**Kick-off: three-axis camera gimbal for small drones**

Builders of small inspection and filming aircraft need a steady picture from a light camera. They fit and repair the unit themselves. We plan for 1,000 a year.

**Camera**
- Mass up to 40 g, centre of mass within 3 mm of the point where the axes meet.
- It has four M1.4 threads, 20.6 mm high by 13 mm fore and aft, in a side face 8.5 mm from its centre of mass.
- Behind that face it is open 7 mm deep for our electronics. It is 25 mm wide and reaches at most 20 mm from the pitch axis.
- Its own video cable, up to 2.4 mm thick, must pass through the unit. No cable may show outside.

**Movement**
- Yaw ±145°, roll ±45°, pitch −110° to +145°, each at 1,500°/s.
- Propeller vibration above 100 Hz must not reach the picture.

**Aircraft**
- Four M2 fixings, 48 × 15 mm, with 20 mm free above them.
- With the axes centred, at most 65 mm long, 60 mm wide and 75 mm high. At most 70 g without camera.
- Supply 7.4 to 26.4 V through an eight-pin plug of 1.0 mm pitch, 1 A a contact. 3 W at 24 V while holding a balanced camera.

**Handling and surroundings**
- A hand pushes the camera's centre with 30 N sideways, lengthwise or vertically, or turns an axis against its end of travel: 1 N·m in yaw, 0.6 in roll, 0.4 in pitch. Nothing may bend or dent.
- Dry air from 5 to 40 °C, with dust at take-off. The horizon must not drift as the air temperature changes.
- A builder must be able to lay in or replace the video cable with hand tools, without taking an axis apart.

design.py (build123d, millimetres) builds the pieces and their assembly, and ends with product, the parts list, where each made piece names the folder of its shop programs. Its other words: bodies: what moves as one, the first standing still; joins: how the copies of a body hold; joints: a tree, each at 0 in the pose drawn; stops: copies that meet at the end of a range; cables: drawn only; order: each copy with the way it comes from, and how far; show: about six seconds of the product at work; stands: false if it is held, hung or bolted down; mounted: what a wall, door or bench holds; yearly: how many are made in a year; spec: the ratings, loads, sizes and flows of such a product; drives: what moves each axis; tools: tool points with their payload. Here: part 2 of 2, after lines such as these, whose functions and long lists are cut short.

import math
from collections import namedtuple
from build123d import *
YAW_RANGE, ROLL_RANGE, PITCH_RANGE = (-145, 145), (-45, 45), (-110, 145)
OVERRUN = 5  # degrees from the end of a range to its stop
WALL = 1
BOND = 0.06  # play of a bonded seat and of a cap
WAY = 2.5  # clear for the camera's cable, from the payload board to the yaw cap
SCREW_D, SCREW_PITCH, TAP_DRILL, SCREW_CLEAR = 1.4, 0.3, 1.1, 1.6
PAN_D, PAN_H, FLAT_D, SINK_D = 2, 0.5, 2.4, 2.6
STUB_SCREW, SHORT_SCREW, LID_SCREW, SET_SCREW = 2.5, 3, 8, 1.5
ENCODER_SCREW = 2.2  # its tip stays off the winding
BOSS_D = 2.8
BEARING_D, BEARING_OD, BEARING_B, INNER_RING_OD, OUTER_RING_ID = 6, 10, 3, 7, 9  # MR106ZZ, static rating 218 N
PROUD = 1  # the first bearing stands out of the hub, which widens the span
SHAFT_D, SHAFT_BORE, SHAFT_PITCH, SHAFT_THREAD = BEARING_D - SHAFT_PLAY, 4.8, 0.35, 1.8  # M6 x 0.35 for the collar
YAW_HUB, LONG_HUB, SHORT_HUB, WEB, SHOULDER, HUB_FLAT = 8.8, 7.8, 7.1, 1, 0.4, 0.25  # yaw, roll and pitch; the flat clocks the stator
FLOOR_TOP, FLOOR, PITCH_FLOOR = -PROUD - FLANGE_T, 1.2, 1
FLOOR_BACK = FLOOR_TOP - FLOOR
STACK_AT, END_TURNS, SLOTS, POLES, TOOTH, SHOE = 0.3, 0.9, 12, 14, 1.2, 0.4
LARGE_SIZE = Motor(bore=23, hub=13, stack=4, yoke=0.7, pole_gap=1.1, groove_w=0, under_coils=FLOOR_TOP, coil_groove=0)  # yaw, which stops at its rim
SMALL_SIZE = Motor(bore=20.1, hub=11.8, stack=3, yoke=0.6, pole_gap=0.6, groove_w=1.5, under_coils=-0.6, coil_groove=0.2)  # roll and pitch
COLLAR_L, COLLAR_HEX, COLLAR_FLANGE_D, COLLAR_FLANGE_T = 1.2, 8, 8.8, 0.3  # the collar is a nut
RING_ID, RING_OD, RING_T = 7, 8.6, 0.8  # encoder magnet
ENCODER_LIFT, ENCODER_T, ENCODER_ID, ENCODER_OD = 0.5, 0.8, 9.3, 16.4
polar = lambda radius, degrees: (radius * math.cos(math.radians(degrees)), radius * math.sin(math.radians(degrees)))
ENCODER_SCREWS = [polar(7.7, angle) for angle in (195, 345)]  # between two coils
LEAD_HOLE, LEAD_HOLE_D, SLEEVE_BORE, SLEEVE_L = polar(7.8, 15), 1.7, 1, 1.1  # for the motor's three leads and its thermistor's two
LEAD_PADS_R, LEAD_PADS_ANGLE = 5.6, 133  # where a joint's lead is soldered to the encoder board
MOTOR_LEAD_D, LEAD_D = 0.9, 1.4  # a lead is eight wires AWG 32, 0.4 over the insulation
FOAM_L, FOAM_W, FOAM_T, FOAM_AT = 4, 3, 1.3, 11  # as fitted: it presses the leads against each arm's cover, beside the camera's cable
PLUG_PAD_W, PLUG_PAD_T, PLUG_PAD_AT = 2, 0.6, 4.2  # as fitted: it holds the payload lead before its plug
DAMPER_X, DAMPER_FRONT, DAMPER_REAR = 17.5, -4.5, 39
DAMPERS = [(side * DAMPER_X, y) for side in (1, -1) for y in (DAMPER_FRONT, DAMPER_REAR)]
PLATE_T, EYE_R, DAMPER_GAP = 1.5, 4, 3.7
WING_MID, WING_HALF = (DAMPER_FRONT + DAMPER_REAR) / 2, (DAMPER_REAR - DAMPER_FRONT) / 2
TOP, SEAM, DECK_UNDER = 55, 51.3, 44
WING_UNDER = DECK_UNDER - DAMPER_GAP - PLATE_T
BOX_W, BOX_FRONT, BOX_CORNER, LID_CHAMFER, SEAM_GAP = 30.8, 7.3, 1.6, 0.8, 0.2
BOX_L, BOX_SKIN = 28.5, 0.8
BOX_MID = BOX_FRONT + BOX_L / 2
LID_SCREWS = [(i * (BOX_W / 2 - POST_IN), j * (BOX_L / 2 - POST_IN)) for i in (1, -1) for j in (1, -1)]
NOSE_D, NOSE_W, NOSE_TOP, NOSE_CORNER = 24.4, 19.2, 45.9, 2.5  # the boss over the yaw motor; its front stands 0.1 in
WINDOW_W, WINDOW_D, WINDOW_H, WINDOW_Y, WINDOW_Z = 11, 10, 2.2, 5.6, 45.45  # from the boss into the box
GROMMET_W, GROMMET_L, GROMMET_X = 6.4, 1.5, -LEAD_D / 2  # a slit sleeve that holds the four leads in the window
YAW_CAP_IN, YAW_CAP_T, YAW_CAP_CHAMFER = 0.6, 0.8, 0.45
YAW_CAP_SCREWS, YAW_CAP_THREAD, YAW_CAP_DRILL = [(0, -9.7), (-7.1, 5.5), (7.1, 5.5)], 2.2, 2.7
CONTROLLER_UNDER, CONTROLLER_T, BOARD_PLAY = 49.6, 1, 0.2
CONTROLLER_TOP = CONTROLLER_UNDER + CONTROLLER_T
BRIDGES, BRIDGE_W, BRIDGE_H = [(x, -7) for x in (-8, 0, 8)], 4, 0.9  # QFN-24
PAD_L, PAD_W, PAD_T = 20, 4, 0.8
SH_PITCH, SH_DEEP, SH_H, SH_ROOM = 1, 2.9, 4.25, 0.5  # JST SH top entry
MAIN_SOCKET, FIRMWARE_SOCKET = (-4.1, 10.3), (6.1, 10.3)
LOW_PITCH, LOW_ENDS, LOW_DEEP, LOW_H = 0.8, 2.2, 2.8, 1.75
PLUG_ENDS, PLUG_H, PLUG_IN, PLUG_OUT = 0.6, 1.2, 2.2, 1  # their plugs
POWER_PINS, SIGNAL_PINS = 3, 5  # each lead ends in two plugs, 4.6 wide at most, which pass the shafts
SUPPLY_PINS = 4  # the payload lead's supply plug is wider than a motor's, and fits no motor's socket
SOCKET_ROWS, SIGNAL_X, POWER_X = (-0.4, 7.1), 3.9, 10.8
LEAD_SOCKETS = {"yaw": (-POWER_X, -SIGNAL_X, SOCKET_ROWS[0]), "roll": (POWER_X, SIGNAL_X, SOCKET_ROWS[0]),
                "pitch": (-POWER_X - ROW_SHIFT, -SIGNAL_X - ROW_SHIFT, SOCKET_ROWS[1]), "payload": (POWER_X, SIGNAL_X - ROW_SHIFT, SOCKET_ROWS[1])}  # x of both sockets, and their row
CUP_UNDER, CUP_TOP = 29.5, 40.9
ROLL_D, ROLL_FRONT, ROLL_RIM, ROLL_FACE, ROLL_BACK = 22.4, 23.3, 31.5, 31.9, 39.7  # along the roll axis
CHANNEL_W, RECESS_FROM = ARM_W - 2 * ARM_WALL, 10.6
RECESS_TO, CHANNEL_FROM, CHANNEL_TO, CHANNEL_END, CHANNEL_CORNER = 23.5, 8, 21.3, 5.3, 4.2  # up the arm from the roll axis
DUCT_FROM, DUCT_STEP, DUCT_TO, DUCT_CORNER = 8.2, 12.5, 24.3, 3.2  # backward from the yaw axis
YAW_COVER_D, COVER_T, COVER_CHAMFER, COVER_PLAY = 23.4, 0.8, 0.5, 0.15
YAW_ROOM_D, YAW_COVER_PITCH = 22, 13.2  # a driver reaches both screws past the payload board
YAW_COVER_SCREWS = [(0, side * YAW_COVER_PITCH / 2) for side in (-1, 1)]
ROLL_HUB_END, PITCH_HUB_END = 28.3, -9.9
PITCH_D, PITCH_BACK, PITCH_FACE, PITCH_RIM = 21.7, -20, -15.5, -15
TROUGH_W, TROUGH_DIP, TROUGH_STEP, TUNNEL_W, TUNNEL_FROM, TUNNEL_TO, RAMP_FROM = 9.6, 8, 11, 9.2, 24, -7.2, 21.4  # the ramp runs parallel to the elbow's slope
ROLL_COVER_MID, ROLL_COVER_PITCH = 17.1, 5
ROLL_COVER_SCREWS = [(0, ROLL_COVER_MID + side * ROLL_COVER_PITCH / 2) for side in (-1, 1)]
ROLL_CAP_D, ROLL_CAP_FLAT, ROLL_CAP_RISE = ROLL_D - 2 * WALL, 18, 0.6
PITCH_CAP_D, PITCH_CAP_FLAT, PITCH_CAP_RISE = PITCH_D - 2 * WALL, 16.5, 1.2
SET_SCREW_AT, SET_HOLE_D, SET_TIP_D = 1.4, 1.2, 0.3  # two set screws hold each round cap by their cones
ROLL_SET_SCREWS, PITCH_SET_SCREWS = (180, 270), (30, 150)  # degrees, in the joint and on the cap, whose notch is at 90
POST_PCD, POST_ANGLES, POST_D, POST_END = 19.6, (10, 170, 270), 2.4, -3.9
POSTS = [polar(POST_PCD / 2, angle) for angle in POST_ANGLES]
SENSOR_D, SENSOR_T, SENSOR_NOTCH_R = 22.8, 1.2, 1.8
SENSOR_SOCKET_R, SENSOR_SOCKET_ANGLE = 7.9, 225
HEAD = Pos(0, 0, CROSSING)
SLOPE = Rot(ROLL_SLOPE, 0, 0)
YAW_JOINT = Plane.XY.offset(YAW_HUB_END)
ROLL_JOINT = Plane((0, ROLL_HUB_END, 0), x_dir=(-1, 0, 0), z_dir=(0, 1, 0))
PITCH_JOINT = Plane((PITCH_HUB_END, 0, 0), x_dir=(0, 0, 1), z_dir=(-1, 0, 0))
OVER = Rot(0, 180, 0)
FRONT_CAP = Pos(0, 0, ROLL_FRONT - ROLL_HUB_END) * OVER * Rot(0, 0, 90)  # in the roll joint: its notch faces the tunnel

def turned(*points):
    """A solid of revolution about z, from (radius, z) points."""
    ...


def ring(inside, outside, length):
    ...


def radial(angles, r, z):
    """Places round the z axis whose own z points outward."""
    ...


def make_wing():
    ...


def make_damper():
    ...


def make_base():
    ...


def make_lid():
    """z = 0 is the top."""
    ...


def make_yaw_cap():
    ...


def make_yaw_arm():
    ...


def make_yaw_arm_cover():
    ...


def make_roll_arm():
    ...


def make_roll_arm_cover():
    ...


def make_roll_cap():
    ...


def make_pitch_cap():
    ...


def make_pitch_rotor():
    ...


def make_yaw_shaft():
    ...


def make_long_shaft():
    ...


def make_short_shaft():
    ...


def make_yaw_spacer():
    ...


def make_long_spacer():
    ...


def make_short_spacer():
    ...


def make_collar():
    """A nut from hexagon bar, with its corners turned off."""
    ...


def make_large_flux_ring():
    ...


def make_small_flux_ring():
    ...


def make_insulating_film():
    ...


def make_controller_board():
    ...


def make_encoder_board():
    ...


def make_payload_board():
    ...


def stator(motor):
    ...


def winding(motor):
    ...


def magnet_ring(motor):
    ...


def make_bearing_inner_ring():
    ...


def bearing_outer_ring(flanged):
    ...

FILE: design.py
def make_set_screw():
    """z = 0 is where its cone meets the edge of the cap's hole."""
    r, tip = SCREW_D / 2, -(SET_HOLE_D - SET_TIP_D) / 2
    with BuildPart() as part:
        add(turned((0, tip), (SET_TIP_D / 2, tip), (r, r - SET_HOLE_D / 2), (r, tip + SET_SCREW), (0, tip + SET_SCREW)))
        with BuildSketch(Plane.XY.offset(tip + SET_SCREW)):
            RegularPolygon(0.35, 6, major_radius=False)
        extrude(amount=-0.7, mode=Mode.SUBTRACT)
    return part.part


def screw(length, countersunk):
    r, tip = SCREW_D / 2, SCREW_PITCH / 2
    land = (SINK_D - FLAT_D) / 2
    head = [(r, -land - (FLAT_D - SCREW_D) / 2), (FLAT_D / 2, -land), (FLAT_D / 2, 0), (0, 0)] if countersunk else [(r, 0), (PAN_D / 2, 0), (PAN_D / 2, PAN_H - tip), (PAN_D / 2 - tip, PAN_H), (0, PAN_H)]
    with BuildPart() as part:
        add(turned((0, -length), (r - tip, -length), (r, tip - length), *head))
        with Locations((0, 0, head[-1][1])):
            Box(1.2, 0.3, 0.8, mode=Mode.SUBTRACT)
            Box(0.3, 1.2, 0.8, mode=Mode.SUBTRACT)
    return part.part


def block(x, y, z):
    with BuildPart() as part:
        Box(x, y, z, align=(Align.CENTER, Align.CENTER, Align.MIN))
    return part.part


def make_grommet():
    """A round sleeve, as the window flattens it."""
    with BuildPart() as part:
        with BuildSketch(Plane.XZ):
            SlotOverall(GROMMET_W, WINDOW_H)
            SlotOverall(GROMMET_W - WINDOW_H + LEAD_D, LEAD_D, mode=Mode.SUBTRACT)
        extrude(amount=GROMMET_L, dir=(0, 1, 0))
    return part.part


def top_socket(pins):
    with BuildPart() as part:
        add(block((pins + 2) * SH_PITCH, SH_DEEP, SH_H))
        with Locations((0, 0, SH_H)):
            Box((pins + 0.6) * SH_PITCH, SH_DEEP - 0.9, SH_H * 1.4, mode=Mode.SUBTRACT)
        with Locations((0, 0.3, 0)):
            with GridLocations(SH_PITCH, 0, pins, 1):
                add(block(0.2, 0.5, SH_H - 0.8))
    return part.part


def low_socket(pins):
    """Its mouth looks along -y."""
    plug = pins * LOW_PITCH + PLUG_ENDS
    with BuildPart() as part:
        add(block(pins * LOW_PITCH + LOW_ENDS, LOW_DEEP, LOW_H))
        with Locations((0, -LOW_DEEP / 2, LOW_H / 2)):
            Box(plug, 2 * PLUG_IN, PLUG_H, mode=Mode.SUBTRACT)
        with Locations((plug / 2 - 0.3, 0, LOW_H / 2 - PLUG_H / 2)):
            add(block(0.6, LOW_DEEP, 0.4))  # key
    return part.part


def low_plug(pins):
    """In its socket's coordinates."""
    plug = pins * LOW_PITCH + PLUG_ENDS
    with BuildPart() as part:
        with Locations((0, (PLUG_IN - PLUG_OUT - LOW_DEEP) / 2, LOW_H / 2)):
            Box(plug + 0.04, PLUG_IN + PLUG_OUT, PLUG_H)  # a friction lock
        with Locations((plug / 2 - 0.3, 0, LOW_H / 2 - PLUG_H / 2)):
            Box(0.7, 4 * LOW_DEEP, 0.8, mode=Mode.SUBTRACT)  # keyway
    return part.part


# ---------------------------------------------------------------- places

YAW, ROLL, PITCH = HEAD * YAW_JOINT.location, HEAD * SLOPE * ROLL_JOINT.location, HEAD * SLOPE * PITCH_JOINT.location
PAYLOAD = HEAD * PITCH_JOINT.location
JOINTS = [(YAW, YAW_HUB), (ROLL, LONG_HUB), (PITCH, SHORT_HUB)]
BOX = HEAD * Pos(0, BOX_MID)
lift = lambda z: Pos(0, 0, z)
FIRST_BEARINGS, SECOND_BEARINGS = [joint * lift(-PROUD) for joint, _ in JOINTS], [joint * lift(length - BEARING_B) for joint, length in JOINTS]
*POWER_SOCKETS, SUPPLY_SOCKET = [BOX * Pos(x, row, CONTROLLER_UNDER) * OVER for x, _, row in LEAD_SOCKETS.values()]
SIGNAL_SOCKETS = [BOX * Pos(x, row, CONTROLLER_UNDER) * OVER for _, x, row in LEAD_SOCKETS.values()]
REAR_CAP, PITCH_CAP = ROLL * lift(ROLL_BACK - ROLL_HUB_END), PITCH * lift(PITCH_HUB_END - PITCH_BACK)
SET_SCREWS = [cap * place for cap, d, angles in ((REAR_CAP, ROLL_CAP_D, ROLL_SET_SCREWS), (ROLL * FRONT_CAP, ROLL_CAP_D, ROLL_SET_SCREWS), (PITCH_CAP, PITCH_CAP_D, PITCH_SET_SCREWS))
              for place in radial(angles, (d - BOND) / 2, -SET_SCREW_AT)]
YAW_LANE, ROLL_LANE = -(CHANNEL_W - 3 * LEAD_D) / 2 + 0.05, -(TROUGH_W + BOSS_D) / 4  # the middle of the leads under each cover
SENSOR_SOCKET = PAYLOAD * Rot(0, 0, SENSOR_SOCKET_ANGLE - 90) * Pos(0, SENSOR_SOCKET_R)
INNER_SOCKET, OUTER_SOCKET = SENSOR_SOCKET * lift(POST_END), SENSOR_SOCKET * lift(POST_END - SENSOR_T) * OVER  # both open toward the axis, away from the camera's ears

if __name__ == "__main__":
    wing, damper, roll_cap, collar = make_wing(), make_damper(), make_roll_cap(), make_collar()
    small_flux, encoder, inner_ring, outer_ring, flanged_ring = make_small_flux_ring(), make_encoder_board(), make_bearing_inner_ring(), bearing_outer_ring(False), bearing_outer_ring(True)
    small_stator, small_winding, small_magnets = (part(SMALL_SIZE) for part in (stator, winding, magnet_ring))
    stub_screw, pan_screw, cap_screw, flat_screw, lid_screw = screw(ENCODER_SCREW, False), screw(SHORT_SCREW, False), screw(STUB_SCREW, True), screw(SHORT_SCREW, True), screw(LID_SCREW, True)
    power_socket, signal_socket, lead_socket = (low_socket(pins) for pins in (POWER_PINS, SIGNAL_PINS, POWER_PINS + SIGNAL_PINS))
    power_plug, signal_plug, lead_plug = (low_plug(pins) for pins in (POWER_PINS, SIGNAL_PINS, POWER_PINS + SIGNAL_PINS))
    set_screw, bridge, magnet = make_set_screw(), block(BRIDGE_W, BRIDGE_W, BRIDGE_H), ring(RING_ID, RING_OD, RING_T)
    film, foam, sleeve = make_insulating_film(), block(FOAM_L, FOAM_W, FOAM_T), ring(SLEEVE_BORE, LEAD_HOLE_D, SLEEVE_L)
    assembly = Compound(children=[
        HEAD * make_base(),  # Base-1
        *[HEAD * Pos(side * DAMPER_X, WING_MID, WING_UNDER) * Rot(0, 0, 90 - 90 * side) * wing for side in (1, -1)],  # Wing
        *[HEAD * Pos(x, y, DECK_UNDER - DAMPER_GAP / 2) * damper for x, y in DAMPERS],  # Damper
        BOX * lift(TOP) * make_lid(),  # Lid-1
        HEAD * lift(NOSE_TOP) * make_yaw_cap(),  # Yaw cap-1
        HEAD * make_yaw_arm(),  # Yaw arm-1
        HEAD * make_yaw_arm_cover(),  # Yaw arm cover-1
        HEAD * SLOPE * make_roll_arm(),  # Roll arm-1
        HEAD * SLOPE * make_roll_arm_cover(),  # Roll arm cover-1
        REAR_CAP * roll_cap,  # Roll cap-1
        ROLL * FRONT_CAP * roll_cap,  # Roll cap-2
        PITCH_CAP * make_pitch_cap(),  # Pitch cap-1
        PAYLOAD * make_pitch_rotor(),  # Pitch rotor-1
        YAW * make_yaw_shaft(),  # Yaw shaft-1
        ROLL * make_long_shaft(),  # Long shaft-1
        PITCH * make_short_shaft(),  # Short shaft-1
        *[place * outer_ring for place in FIRST_BEARINGS],  # Bearing outer ring
        *[place * inner_ring for place in FIRST_BEARINGS],  # Bearing inner ring
        *[place * flanged_ring for place in SECOND_BEARINGS],  # Flanged bearing outer ring
        *[place * inner_ring for place in SECOND_BEARINGS],  # Flanged bearing inner ring
        YAW * lift(BEARING_B - PROUD) * make_yaw_spacer(),  # Yaw spacer-1
        ROLL * lift(BEARING_B - PROUD) * make_long_spacer(),  # Long spacer-1
        PITCH * lift(BEARING_B - PROUD) * make_short_spacer(),  # Short spacer-1
        *[joint * lift(length) * collar for joint, length in JOINTS],  # Collar
        *[joint * lift(length + COLLAR_L - COLLAR_FLANGE_T - RING_T) * magnet for joint, length in JOINTS],  # Encoder magnet
        YAW * lift(STACK_AT) * stator(LARGE_SIZE),  # Large stator-1
        YAW * lift(STACK_AT) * winding(LARGE_SIZE),  # Large winding-1
        YAW * lift(STACK_AT) * magnet_ring(LARGE_SIZE),  # Large rotor magnets-1
        YAW * lift(STACK_AT) * make_large_flux_ring(),  # Large flux ring-1
        *[joint * lift(STACK_AT) * small_stator for joint in (ROLL, PITCH)],  # Small stator
        *[joint * lift(STACK_AT) * small_winding for joint in (ROLL, PITCH)],  # Small winding
        *[joint * lift(STACK_AT) * small_magnets for joint in (ROLL, PITCH)],  # Small rotor magnets
        *[joint * lift(STACK_AT) * small_flux for joint in (ROLL, PITCH)],  # Small flux ring
        *[joint * lift(length + ENCODER_LIFT) * encoder for joint, length in JOINTS],  # Encoder board
        *[joint * lift(length) * film for joint, length in JOINTS],  # Insulating film
        *[joint * Pos(*LEAD_HOLE, length - SLEEVE_L) * sleeve for joint, length in JOINTS],  # Motor lead sleeve
        HEAD * Pos(GROMMET_X, BOX_FRONT, WINDOW_Z) * make_grommet(),  # Lead grommet-1
        YAW * Pos(YAW_LANE, FOAM_AT, FLOOR_BACK) * OVER * foam,  # Lead clamp pad-1
        PITCH * Pos(ROLL_LANE, ROLL_COVER_MID, PITCH_HUB_END - PITCH_FACE + WALL) * Rot(0, 0, 90) * foam,  # Lead clamp pad-2
        INNER_SOCKET * Pos(0, PLUG_PAD_AT - SENSOR_SOCKET_R) * block(FOAM_L, PLUG_PAD_W, PLUG_PAD_T),  # Plug clamp pad-1
        BOX * lift(CONTROLLER_UNDER) * make_controller_board(),  # Controller board-1
        *[BOX * Pos(*at, CONTROLLER_TOP) * bridge for at in BRIDGES],  # Motor driver
        BOX * Pos(*BRIDGES[1], CONTROLLER_TOP + BRIDGE_H) * block(PAD_L, PAD_W, PAD_T),  # Thermal pad-1
        BOX * Pos(*MAIN_SOCKET, CONTROLLER_TOP) * top_socket(8),  # Main socket-1
        BOX * Pos(*FIRMWARE_SOCKET, CONTROLLER_TOP) * top_socket(4),  # Firmware socket-1
        PAYLOAD * lift(POST_END - SENSOR_T) * make_payload_board(),  # Payload board-1
        *[place * power_socket for place in POWER_SOCKETS],  # Power socket
        *[place * power_plug for place in POWER_SOCKETS],  # Power plug
        SUPPLY_SOCKET * low_socket(SUPPLY_PINS),  # Supply socket-1
        SUPPLY_SOCKET * low_plug(SUPPLY_PINS),  # Supply plug-1
        *[place * signal_socket for place in SIGNAL_SOCKETS],  # Signal socket
        *[place * signal_plug for place in SIGNAL_SOCKETS],  # Signal plug
        *[place * lead_socket for place in (INNER_SOCKET, OUTER_SOCKET)],  # Lead socket
        INNER_SOCKET * lead_plug,  # Lead plug-1
        *[joint * Pos(*at, length + ENCODER_LIFT + ENCODER_T) * stub_screw for joint, length in JOINTS for at in ENCODER_SCREWS],  # Encoder screw
        *[PAYLOAD * Pos(*at, POST_END - SENSOR_T) * OVER * pan_screw for at in POSTS],  # Board screw
        *[HEAD * Pos(*at, CUP_UNDER - COVER_T) * OVER * flat_screw for at in YAW_COVER_SCREWS],  # Cover screw
        *[PITCH * Pos(*at, PITCH_HUB_END - PITCH_BACK) * flat_screw for at in ROLL_COVER_SCREWS],  # Cover screw
        *[BOX * Pos(*at, TOP) * lid_screw for at in LID_SCREWS],  # Lid screw
        *[HEAD * Pos(*at, NOSE_TOP + YAW_CAP_T) * cap_screw for at in YAW_CAP_SCREWS],  # Yaw cap screw
        *[place * set_screw for place in SET_SCREWS],  # Cap set screw
    ])


# ---------------------------------------------------------------- the product


def way(place, x=0, y=0, z=1):
    """A direction of that place, in the product's frame."""
    return [round(v, 5) for v in (place * Pos(x, y, z)).position - place.position]


def spot(place, x=0, y=0, z=0):
    return [round(v, 3) for v in (place * Pos(x, y, z)).position]


def copies(name, *numbers):
    return [f"{name}-{n}" for n in numbers]


def run(body, place, *points):
    """Points of a lead on one body, each (x, y, z, direction) in the coordinates of the place."""
    return [[body, spot(place, x, y, z), way(place, *Vector(heading).normalized())] for x, y, z, heading in points]


def bend(x, y, z, first, second, radius):
    """A quarter turn round the corner x, y, z."""
    corner, a, b = Vector(x, y, z), Vector(first) * radius, Vector(second) * radius
    return [(*(corner - a), first), (*(corner + (b - a) * (1 - math.sqrt(0.5))), tuple(a + b)), (*(corner + b), second)]


AHEAD, BACK, UP, DOWN, LEFT, RIGHT = (0, -1, 0), (0, 1, 0), (0, 0, 1), (0, 0, -1), (-1, 0, 0), (1, 0, 0)
TURN, OFF_AXIS, ON_COVER = 4.4, 0.95, LEAD_D / 2 + 0.03
YAW_FAN, ROLL_FAN, PITCH_FAN = 42, -22, 22  # degrees by which the leads leave each shaft to one side
OVER_FLOOR = DECK_UNDER + BOX_SKIN + 0.9
FRAME = HEAD * SLOPE


def from_controller(socket, lane):
    """From a lead's plugs under the controller to the window in the box's front wall."""
    _, x, row = LEAD_SOCKETS[socket]
    plug = (x, BOX_MID + row - LOW_DEEP / 2 - PLUG_OUT, CONTROLLER_UNDER - LOW_H / 2, AHEAD)
    under = [(lane, BOX_MID - 5, OVER_FLOOR, AHEAD)] if row == SOCKET_ROWS[1] else []
    return run("base", HEAD, plug, *under, (lane, BOX_FRONT + GROMMET_L, WINDOW_Z, AHEAD))


def through_yaw(lane):
    """Down the yaw shaft, back under the cover on the left of its boss, and round the arm's elbow."""
    level, beside = CUP_UNDER + ON_COVER, YAW_LANE + lane
    return (run("base", HEAD, *bend(lane, -OFF_AXIS, WINDOW_Z, AHEAD, DOWN, TURN))
            + run("yaw link", HEAD * Rot(0, 0, YAW_FAN), *bend(lane, -OFF_AXIS, level, DOWN, BACK, TURN))
            + run("yaw link", HEAD, (beside - 0.55, YAW_COVER_PITCH / 2, level, BACK), (beside, FOAM_AT, level, BACK), (beside + 1.2, DUCT_TO - 3, CUP_UNDER + 1.3, (0.15, 1, 0)))
            + run("yaw link", FRAME, (lane - 0.4, ROLL_FACE + 3.8, CHANNEL_TO - 4.5, (0.2, 0.3, -1))))


def through_roll(lane):
    """Forward through the roll shaft, left through the tunnel and along the roll arm, under the cover's bosses."""
    beside = ROLL_LANE + lane
    return (run("yaw link", FRAME, (lane, ROLL_BACK - 1.9, CHANNEL_FROM + 1.5, (0, 0.2, -1)), *bend(lane, ROLL_BACK - 1.1, -OFF_AXIS, DOWN, AHEAD, TURN))
            + run("roll link", ROLL * Rot(0, 0, ROLL_FAN), *bend(-OFF_AXIS, lane, FLOOR_BACK - 0.9, DOWN, RIGHT, TURN))
            + run("roll link", FRAME, *bend(PITCH_FACE - 2.65, TUNNEL_FROM + 1, beside, LEFT, AHEAD, TURN), (PITCH_BACK + COVER_T + ON_COVER, ROLL_COVER_MID, beside, AHEAD),
                  (PITCH_BACK + COVER_T + ON_COVER, TROUGH_STEP, beside, AHEAD)))


def motor_lead(body, joint, length, motor):
    return {"d": MOTOR_LEAD_D, "finish": "copper", "through": run(body, joint, (*LEAD_HOLE, STACK_AT + motor.stack + 0.3, UP), (*LEAD_HOLE, length + ENCODER_LIFT + ENCODER_T, UP))}


LEAD_PADS, ON_ENCODER = polar(LEAD_PADS_R, LEAD_PADS_ANGLE), ENCODER_LIFT + ENCODER_T + LEAD_D / 2
YAW_LEAD = from_controller("yaw", -2 * LEAD_D) + run("base", YAW, (*LEAD_PADS, YAW_HUB + ON_ENCODER, (-0.6, -1, 0)))
ROLL_LEAD = (from_controller("roll", LEAD_D) + through_yaw(LEAD_D)
             + run("yaw link", ROLL, (-1.6 * LEAD_D, CHANNEL_FROM + 1.5, LONG_HUB + ON_ENCODER - 0.3, (-0.2, -1, 0.15)), (*LEAD_PADS, LONG_HUB + ON_ENCODER, (-0.5, -1, 0))))
PITCH_LEAD = from_controller("pitch", -LEAD_D) + through_yaw(-LEAD_D) + through_roll(-LEAD_D / 2) + run("roll link", PITCH, (*LEAD_PADS, SHORT_HUB + ON_ENCODER, AHEAD))
PAYLOAD_LEAD = (from_controller("payload", 0) + through_yaw(0) + through_roll(LEAD_D / 2)
                + run("roll link", PITCH * Rot(0, 0, PITCH_FAN), *bend(0.6, 0.6, SHORT_HUB + COLLAR_L + WAY - 0.8, AHEAD, DOWN, TURN))
                + run("pitch link", SENSOR_SOCKET, *bend(0, -SENSOR_SOCKET_R - OFF_AXIS, POST_END + 0.78, DOWN, BACK, TURN), (0, -LOW_DEEP / 2 - PLUG_OUT, POST_END + LOW_H / 2, BACK)))

ALLOY, ANODISED = "aluminium 6061-T6", "black anodised"
LARGE_MOTOR = "frameless outer-rotor brushless motor 19.9 x 4, 12 slots 14 poles, 0.012 N m, 5.3 ohm a phase, thermistor in the winding"
SMALL_MOTOR = "frameless outer-rotor brushless motor 17 x 3, 12 slots 14 poles, 0.008 N m, 5.2 ohm a phase, thermistor in the winding"
BEARING, FLANGED_BEARING = "ball bearing MR106ZZ 6 x 10 x 3", "flanged ball bearing MF106ZZ 6 x 10 x 3"


def made(name, material=ALLOY, finish=ANODISED, **flags):
    return {name: {"folder": name.lower().replace(" ", "_"), "material": material, "finish": finish, **flags}}


def bought(name, what, material, finish, grams):
    return {name: {"bought": what, "material": material, "finish": finish, "grams": grams}}


def bought_screw(name, head, length, start, grams):
    entry = bought(name, f"micro screw M1.4 x {length}, {head}, cross recess, thread lock", "stainless steel A2", "blackened steel", grams)
    entry[name]["threads"] = [{"male": True, "d": SCREW_D, "pitch": SCREW_PITCH, "from": [0, 0, -start], "to": [0, 0, -length]}]
    return entry


def fine_thread(name, male, start, end, *args, **flags):
    """A made piece with the collar's thread."""
    return made(name, *args, threads=[{"male": male, "d": BEARING_D, "pitch": SHAFT_PITCH, "from": [0, 0, start], "to": [0, 0, end]}], **flags)


def made_shaft(name, length):
    return fine_thread(name, True, length + COLLAR_L - SHAFT_THREAD, length + COLLAR_L, "stainless steel 304", "stainless steel", set=True)


def stator_side(n, motor, spacer):
    """The copies that joint n has on its hub."""
    return [f"Bearing outer ring-{n}", f"Flanged bearing outer ring-{n}", spacer, motor.format("stator"), motor.format("winding"), f"Motor lead sleeve-{n}", f"Insulating film-{n}",
            f"Encoder board-{n}", *copies("Encoder screw", 2 * n - 1, 2 * n)]


def rotor_side(n, motor, axle):
    """The copies that turn with its cup."""
    return [f"Bearing inner ring-{n}", f"Flanged bearing inner ring-{n}", axle, motor.format("rotor magnets"), motor.format("flux ring"), f"Collar-{n}", f"Encoder magnet-{n}"]


def joint_joins(n, motor, axle, housing, cup):
    """The collar is run up until the bearings have no play, and held by thread lock. With it off, the shaft slides out, and the bearings are pushed out of their medium-strength compound."""
    return [[axle, cup, "stake"], [motor.format("flux ring"), cup, "glue"], [motor.format("rotor magnets"), motor.format("flux ring"), "glue"], [motor.format("stator"), housing, "glue"],
            [f"Collar-{n}", axle, "glue"], [f"Encoder magnet-{n}", f"Collar-{n}", "glue"], [f"Insulating film-{n}", housing, "glue"], [f"Motor lead sleeve-{n}", housing, "press"],
            [f"Bearing outer ring-{n}", housing, "glue"], [f"Flanged bearing outer ring-{n}", housing, "glue"]]


def put(names, place, z=1, travel=25):
    return {"put": [names] if isinstance(names, str) else names, "from": way(place, z=z), "travel": travel}


def fill_cup(joint, motor, axle):
    return [put(axle, joint), put(motor.format("flux ring"), joint), put(motor.format("rotor magnets"), joint)]


def close_joint(n, joint, motor, spacer, link):
    """Bearings and stator onto the hub, the next link into the bearings, then the collar."""
    return [put([f"Bearing outer ring-{n}", f"Bearing inner ring-{n}"], joint), put(spacer, joint), put([f"Flanged bearing outer ring-{n}", f"Flanged bearing inner ring-{n}"], joint),
            put(f"Motor lead sleeve-{n}", joint), put([motor.format("stator"), motor.format("winding")], joint, -1, 50), put(link, joint, -1, 50),
            {"group": f"collar {n}", "steps": [{"put": [f"Collar-{n}"]}, put(f"Encoder magnet-{n}", joint, -1, 5)]}, put(f"@collar {n}", joint)]


def fit_encoder(n, joint):
    """The board comes with its lead, which is threaded to the box; the motor's leads are then soldered from above."""
    return [put(f"Insulating film-{n}", joint), put(f"Encoder board-{n}", joint), put(copies("Encoder screw", 2 * n - 1, 2 * n), joint)]


def set_screws(*numbers):
    return [put(f"Cap set screw-{n}", SET_SCREWS[n - 1], travel=6) for n in numbers]


def aside(name, along):
    """In from the right, then backward along the roll axis."""
    return {"put": [name], "path": [way(ROLL, z=-along), [35, 0, 0]]}


YAW_MOTOR, ROLL_MOTOR, PITCH_MOTOR = "Large {}-1", "Small {}-1", "Small {}-2"
SOCKETS, PLUGS = ([*copies(f"Power {part}", 1, 2, 3), f"Supply {part}-1", *copies(f"Signal {part}", 1, 2, 3, 4)] for part in ("socket", "plug"))  # under the controller

product = {
    "name": "Three-axis camera gimbal for small drones, 40 g payload",
    "yearly": 1000,
    "pieces": {
        **made("Base"), **made("Lid"), **made("Yaw cap"), **made("Yaw arm"), **made("Roll arm"), **made("Pitch rotor"), **made("Roll cap"), **made("Pitch cap"),
        **made("Wing", "aluminium 5052-H32"), **made("Damper", "silicone", "black rubber"),
        **made("Yaw arm cover", "PA6-GF30", "#29292b plastic"), **made("Roll arm cover", "PA6-GF30", "#29292b plastic"),
        **made_shaft("Yaw shaft", YAW_HUB), **made_shaft("Long shaft", LONG_HUB), **made_shaft("Short shaft", SHORT_HUB), **fine_thread("Collar", False, 0, COLLAR_L, "brass C360", "brass"),
        **made("Yaw spacer", finish="aluminium"), **made("Long spacer", finish="aluminium"), **made("Short spacer", finish="aluminium"),
        **made("Large flux ring", "free-cutting steel 11SMnPb30", "black zinc steel"), **made("Small flux ring", "free-cutting steel 11SMnPb30", "black zinc steel"),
        **made("Controller board", "FR4", "green"), **made("Encoder board", "FR4", "green"), **made("Payload board", "FR4", "black"), **made("Insulating film", "PET", "clear"),
        **bought("Bearing outer ring", BEARING, "bearing steel", "ground steel", 0.45), **bought("Bearing inner ring", BEARING, "bearing steel", "ground steel", 0.25),
        **bought("Flanged bearing outer ring", FLANGED_BEARING, "bearing steel", "ground steel", 0.52), **bought("Flanged bearing inner ring", FLANGED_BEARING, "bearing steel", "ground steel", 0.25),
        **bought("Large stator", LARGE_MOTOR, "laminated silicon steel", "steel", 2.55), **bought("Large winding", LARGE_MOTOR, "enamelled copper wire", "copper", 1.3),
        **bought("Large rotor magnets", LARGE_MOTOR, "sintered neodymium magnet N42SH", "nickel", 0.72),
        **bought("Small stator", SMALL_MOTOR, "laminated silicon steel", "steel", 1.45), **bought("Small winding", SMALL_MOTOR, "enamelled copper wire", "copper", 0.75),
        **bought("Small rotor magnets", SMALL_MOTOR, "sintered neodymium magnet N42SH", "nickel", 0.52),
        **bought("Encoder magnet", "ring magnet 8.6 x 7 x 0.8, magnetised across, neodymium", "neodymium magnet", "nickel", 0.12),
        **bought("Motor driver", "three-phase bridge STSPIN830, QFN-24, 7 to 45 V, 1.5 A rms, with current limiter", "epoxy package", "black plastic", 0.04),
        **bought("Thermal pad", "self-adhesive thermal pad 20 x 4 x 1, 3 W/mK", "silicone", "grey rubber", 0.2),
        **bought("Lead clamp pad", "self-adhesive foam pad 4 x 3 x 2", "foam", "black rubber", 0.005), **bought("Plug clamp pad", "self-adhesive foam pad 4 x 2 x 1", "foam", "black rubber", 0.002),
        **bought("Lead grommet", "chloroprene cable sleeve 4 x 0.4, slit, cut to 1.5", "rubber CR", "black rubber", 0.01),
        **bought("Motor lead sleeve", "silicone sleeve 1.8 x 1, cut to 1.1", "silicone", "black rubber", 0.002),
        **bought("Main socket", "socket JST SH BM08B, 8 pins, top entry", "PA9T", "#d8d4c8 plastic", 0.15),
        **bought("Firmware socket", "socket JST SH BM04B, 4 pins, top entry", "PA9T", "#d8d4c8 plastic", 0.09),
        **bought("Lead socket", "socket Hirose DF52-8S, 8 pins, 0.8 pitch, 1.2 A", "LCP", "#6a6a6c plastic", 0.06),
        **bought("Lead plug", "keyed plug Hirose DF52-8P, 8 pins, 0.8 pitch, 1.2 A", "PBT", "#6a6a6c plastic", 0.04),
        **bought("Power socket", "socket Hirose DF52-3S, 3 pins, 0.8 pitch, 1.5 A", "LCP", "#6a6a6c plastic", 0.03), **bought("Power plug", "keyed plug Hirose DF52-3P, 3 pins, 0.8 pitch, 1.5 A", "PBT", "#6a6a6c plastic", 0.015),
        **bought("Supply socket", "socket Hirose DF52-4S, 4 pins, 0.8 pitch, 1.2 A", "LCP", "#6a6a6c plastic", 0.035), **bought("Supply plug", "keyed plug Hirose DF52-4P, 4 pins, 0.8 pitch, 1.2 A", "PBT", "#6a6a6c plastic", 0.02),
        **bought("Signal socket", "socket Hirose DF52-5S, 5 pins, 0.8 pitch, 1.2 A", "LCP", "#6a6a6c plastic", 0.04), **bought("Signal plug", "keyed plug Hirose DF52-5P, 5 pins, 0.8 pitch, 1.2 A", "PBT", "#6a6a6c plastic", 0.025),
        **bought_screw("Board screw", "pan head", SHORT_SCREW, 0, 0.04), **bought_screw("Cover screw", "countersunk", SHORT_SCREW, 0.6, 0.04), **bought_screw("Lid screw", "countersunk", LID_SCREW, 0.6, 0.09),
        **bought_screw("Encoder screw", "pan head", ENCODER_SCREW, 0, 0.035), **bought_screw("Yaw cap screw", "countersunk", STUB_SCREW, 0.6, 0.03),
        "Cap set screw": {"bought": f"set screw M1.4 x {SET_SCREW}, cone point, hexagon socket, thread lock", "material": "stainless steel A2", "finish": "blackened steel", "grams": 0.01,
                          "threads": [{"male": True, "d": SCREW_D, "pitch": SCREW_PITCH, "from": [0, 0, SET_SCREW - (SET_HOLE_D - SET_TIP_D) / 2], "to": [0, 0, (SCREW_D - SET_HOLE_D) / 2]}]},
    },
    "bodies": {
        "base": ["Base-1"],
        "yaw link": ["Yaw arm-1", "Yaw arm cover-1", "Roll cap-1", "Lead clamp pad-1", *copies("Cover screw", 1, 2), *copies("Cap set screw", 1, 2),
                     *rotor_side(1, YAW_MOTOR, "Yaw shaft-1"), *stator_side(2, ROLL_MOTOR, "Long spacer-1")],
        "roll link": ["Roll arm-1", "Roll arm cover-1", "Roll cap-2", "Pitch cap-1", "Lead clamp pad-2", *copies("Cover screw", 3, 4), *copies("Cap set screw", 3, 4, 5, 6),
                      *rotor_side(2, ROLL_MOTOR, "Long shaft-1"), *stator_side(3, PITCH_MOTOR, "Short spacer-1")],
        "pitch link": ["Pitch rotor-1", "Payload board-1", *copies("Lead socket", 1, 2), "Lead plug-1", "Plug clamp pad-1", *copies("Board screw", 1, 2, 3), *rotor_side(3, PITCH_MOTOR, "Short shaft-1")],
    },
    "joins": [
        *joint_joins(1, YAW_MOTOR, "Yaw shaft-1", "Base-1", "Yaw arm-1"),
        *joint_joins(2, ROLL_MOTOR, "Long shaft-1", "Yaw arm-1", "Roll arm-1"),
        *joint_joins(3, PITCH_MOTOR, "Short shaft-1", "Roll arm-1", "Pitch rotor-1"),
        *[["Thermal pad-1", driver, "glue"] for driver in copies("Motor driver", 1, 2, 3)],
        ["Lead grommet-1", "Base-1", "glue"], ["Lead clamp pad-1", "Yaw arm-1", "glue"], ["Lead clamp pad-2", "Roll arm-1", "glue"], ["Plug clamp pad-1", "Payload board-1", "glue"],
        *[[part, "Controller board-1", "solder"] for part in (*copies("Motor driver", 1, 2, 3), "Main socket-1", "Firmware socket-1", *SOCKETS)],
        *[[part, "Payload board-1", "solder"] for part in copies("Lead socket", 1, 2)],
        ["Lead plug-1", "Lead socket-1", "press"], *[[plug, socket, "press"] for plug, socket in zip(PLUGS, SOCKETS)],  # friction locks, which come apart by hand
    ],
    "joints": [
        {"name": "yaw", "type": "hinge", "on": "base", "moves": "yaw link", "at": spot(YAW), "axis": way(YAW), "range": list(YAW_RANGE)},
        {"name": "roll", "type": "hinge", "on": "yaw link", "moves": "roll link", "at": spot(ROLL), "axis": way(ROLL), "range": list(ROLL_RANGE)},
        {"name": "pitch", "type": "hinge", "on": "roll link", "moves": "pitch link", "at": spot(PITCH), "axis": way(PITCH), "range": list(PITCH_RANGE)},
    ],

    "stops": [{"joint": joint, "at": end + side * OVERRUN, "between": pair} for joint, span, pair in (
        ("yaw", YAW_RANGE, ["Yaw arm-1", "Base-1"]), ("roll", ROLL_RANGE, ["Roll arm-1", "Yaw arm-1"]), ("pitch", PITCH_RANGE, ["Pitch rotor-1", "Roll arm-1"])) for side, end in zip((-1, 1), span)],
    # Yaw: 75 turns of 0.125 a tooth, 0.0225 N m/A; roll and pitch: 68 turns of 0.11, 0.015 N m/A, with warm magnets. Currents are amplitudes.
    # Rated, in the carrier's airflow: 0.54 A and 2.8 W a motor, warm, which needs 6.6 V. Peak: 1.25 A and 15 W, one motor for 1 s, from 16.8 V up.
    "drives": [
        {"joint": "yaw", "by": ["Large stator-1", "Large rotor magnets-1"], "rated": 0.012, "peak": 0.025, "speed": 1500, "brake": False},
        {"joint": "roll", "by": ["Small stator-1", "Small rotor magnets-1"], "rated": 0.008, "peak": 0.018, "speed": 1500, "brake": False},
        {"joint": "pitch", "by": ["Small stator-2", "Small rotor magnets-2"], "rated": 0.008, "peak": 0.018, "speed": 1500, "brake": False},
    ],
    "tools": [{"on": "Pitch rotor-1", "at": spot(PAYLOAD, z=POST_END), "payload_kg": 0.04}],
    # Rails: VM, 7.4 to 26.4 V from the carrier by the main socket, a 1 A fuse and a MOSFET that blocks a reversed supply, feeds the three 45 V bridges, behind a surge diode that clamps at 45 V;
    #   the controller reads the shunts and holds the intake to 0.75 A (18 W at 24 V, 5.5 W at 7.4 V), and to the main socket's 1 A for a second;
    #   5 V, 0.4 A, from the 60 V step-down converter, feeds the payload board with its heater and the camera socket by a 0.5 A resettable fuse; 3.3 V, 0.1 A, feeds microcontroller and encoders.
    # Yaw, roll and pitch motor (0.54 A rated, 1.25 A peak): each its own STSPIN830 bridge, which chops at 1.4 A, by its joint's lead and three short wires from the encoder board.
    # Hall sensors of each joint and the thermistor in its winding: analogue inputs of the microcontroller, each behind an RC filter, by the same lead.
    #   A blocked motor falls back to its rated current after 1 s, and further once its winding reads 110 C.
    # Inertial sensor, heater and camera serial line: I2C, a timer and a UART, by the payload lead, which is screened.
    # There are no brakes and no stop button: the carrier takes the supply away, and the microcontroller's enable line cuts all bridges.
    # The camera brings its own video cable, up to 2.4 thick. It is threaded with caps and covers off, and lies beside the leads, clear of their pads.
    "cables": [
        *[{"d": LEAD_D, "finish": "black rubber", "through": lead} for lead in (YAW_LEAD, ROLL_LEAD, PITCH_LEAD, PAYLOAD_LEAD)],
        motor_lead("base", YAW, YAW_HUB, LARGE_SIZE), motor_lead("yaw link", ROLL, LONG_HUB, SMALL_SIZE), motor_lead("roll link", PITCH, SHORT_HUB, SMALL_SIZE),
    ],
    # The leads are finished and tested on the bench, each on its board. Once all joints are closed they are threaded toward the box, small plugs first.
    "order": [
        {"group": "pitch link", "steps": [{"put": ["Pitch rotor-1"]}, *fill_cup(PITCH, PITCH_MOTOR, "Short shaft-1")]},
        {"group": "roll link", "steps": [{"put": ["Roll arm-1"]}, put("Lead clamp pad-2", PITCH), *fill_cup(ROLL, ROLL_MOTOR, "Long shaft-1"), *close_joint(3, PITCH, PITCH_MOTOR, "Short spacer-1", "@pitch link")]},
        {"group": "yaw link", "steps": [{"put": ["Yaw arm-1"]}, put("Lead clamp pad-1", YAW, -1, 35), *fill_cup(YAW, YAW_MOTOR, "Yaw shaft-1"), *close_joint(2, ROLL, ROLL_MOTOR, "Long spacer-1", "@roll link")]},
        {"group": "payload board", "steps": [{"put": ["Payload board-1"]}, put("Lead socket-1", PAYLOAD), put("Lead socket-2", PAYLOAD, -1),
                                             {"put": ["Lead plug-1"], "path": [way(INNER_SOCKET, 0, -3, 0), way(INNER_SOCKET, z=10)]}, put("Plug clamp pad-1", PAYLOAD)]},
        {"group": "controller", "steps": [{"put": ["Controller board-1"]}, put([*copies("Motor driver", 1, 2, 3), "Main socket-1", "Firmware socket-1"], HEAD),
                                          put(SOCKETS, HEAD, -1), {"put": PLUGS, "path": [[0, -PLUG_IN - 0.1, 0], [0, 0, -10]]}]},
        {"put": ["Base-1"]}, *close_joint(1, YAW, YAW_MOTOR, "Yaw spacer-1", "@yaw link"),
        put("@payload board", PAYLOAD, -1), put(copies("Board screw", 1, 2, 3), PAYLOAD, -1), *fit_encoder(3, PITCH), *fit_encoder(2, ROLL), *fit_encoder(1, YAW),
        {"put": ["Lead grommet-1"], "path": [[0, WALL + 0.05, 0], [0, 0, 15]]},
        put("@controller", HEAD), put("Thermal pad-1", HEAD), put("Lid-1", HEAD), put(copies("Lid screw", 1, 2, 3, 4), HEAD), put("Yaw cap-1", HEAD), put(copies("Yaw cap screw", 1, 2, 3), HEAD),
        aside("Yaw arm cover-1", 11), put(copies("Cover screw", 1, 2), HEAD, -1, 45),
        put("Roll arm cover-1", PITCH), put(copies("Cover screw", 3, 4), PITCH),
        put("Roll cap-1", ROLL), aside("Roll cap-2", 4), put("Pitch cap-1", PITCH), *set_screws(1, 2, 3, 4, 5, 6),
        put(copies("Damper", 1, 2, 3, 4), HEAD, -1, 12), put(copies("Wing", 1, 2), HEAD, -1, 8),
    ],
    "show": [
        {"move": {"yaw": 70, "pitch": -35}, "seconds": 1.2},
        {"move": {"yaw": -80, "roll": 30, "pitch": -90}, "seconds": 1.6},
        {"move": {"yaw": -20, "roll": -35, "pitch": 45}, "seconds": 1.6},
        {"move": {"yaw": 0, "roll": 0, "pitch": 0}, "seconds": 1.4},
    ],
    "stands": False,
    "mounted": ["Wing-1", "Wing-2"],
    "spec": {"size": [53, 55.5, 67], "grams": 67, "volts": 24, "watts": 3,
             # A hand on the camera, each way: the worst bearing, the lower one of yaw, takes up to 198 N of its 218. A knock of 50 g leaves it no reserve.
             # A hand that turns an arm against its stop: the lugs take 150 MPa of their 275.
             "loads": [*[{"on": "Pitch rotor-1", "newtons": 30, "way": way(HEAD, *push), "at": spot(PAYLOAD, z=FLOOR_TOP - PITCH_FLOOR)} for push in (LEFT, BACK, DOWN)],
                       *[{"joint": joint, "newton_metres": torque} for joint, torque in (("yaw", 1), ("roll", 0.6), ("pitch", 0.4))]]},
}
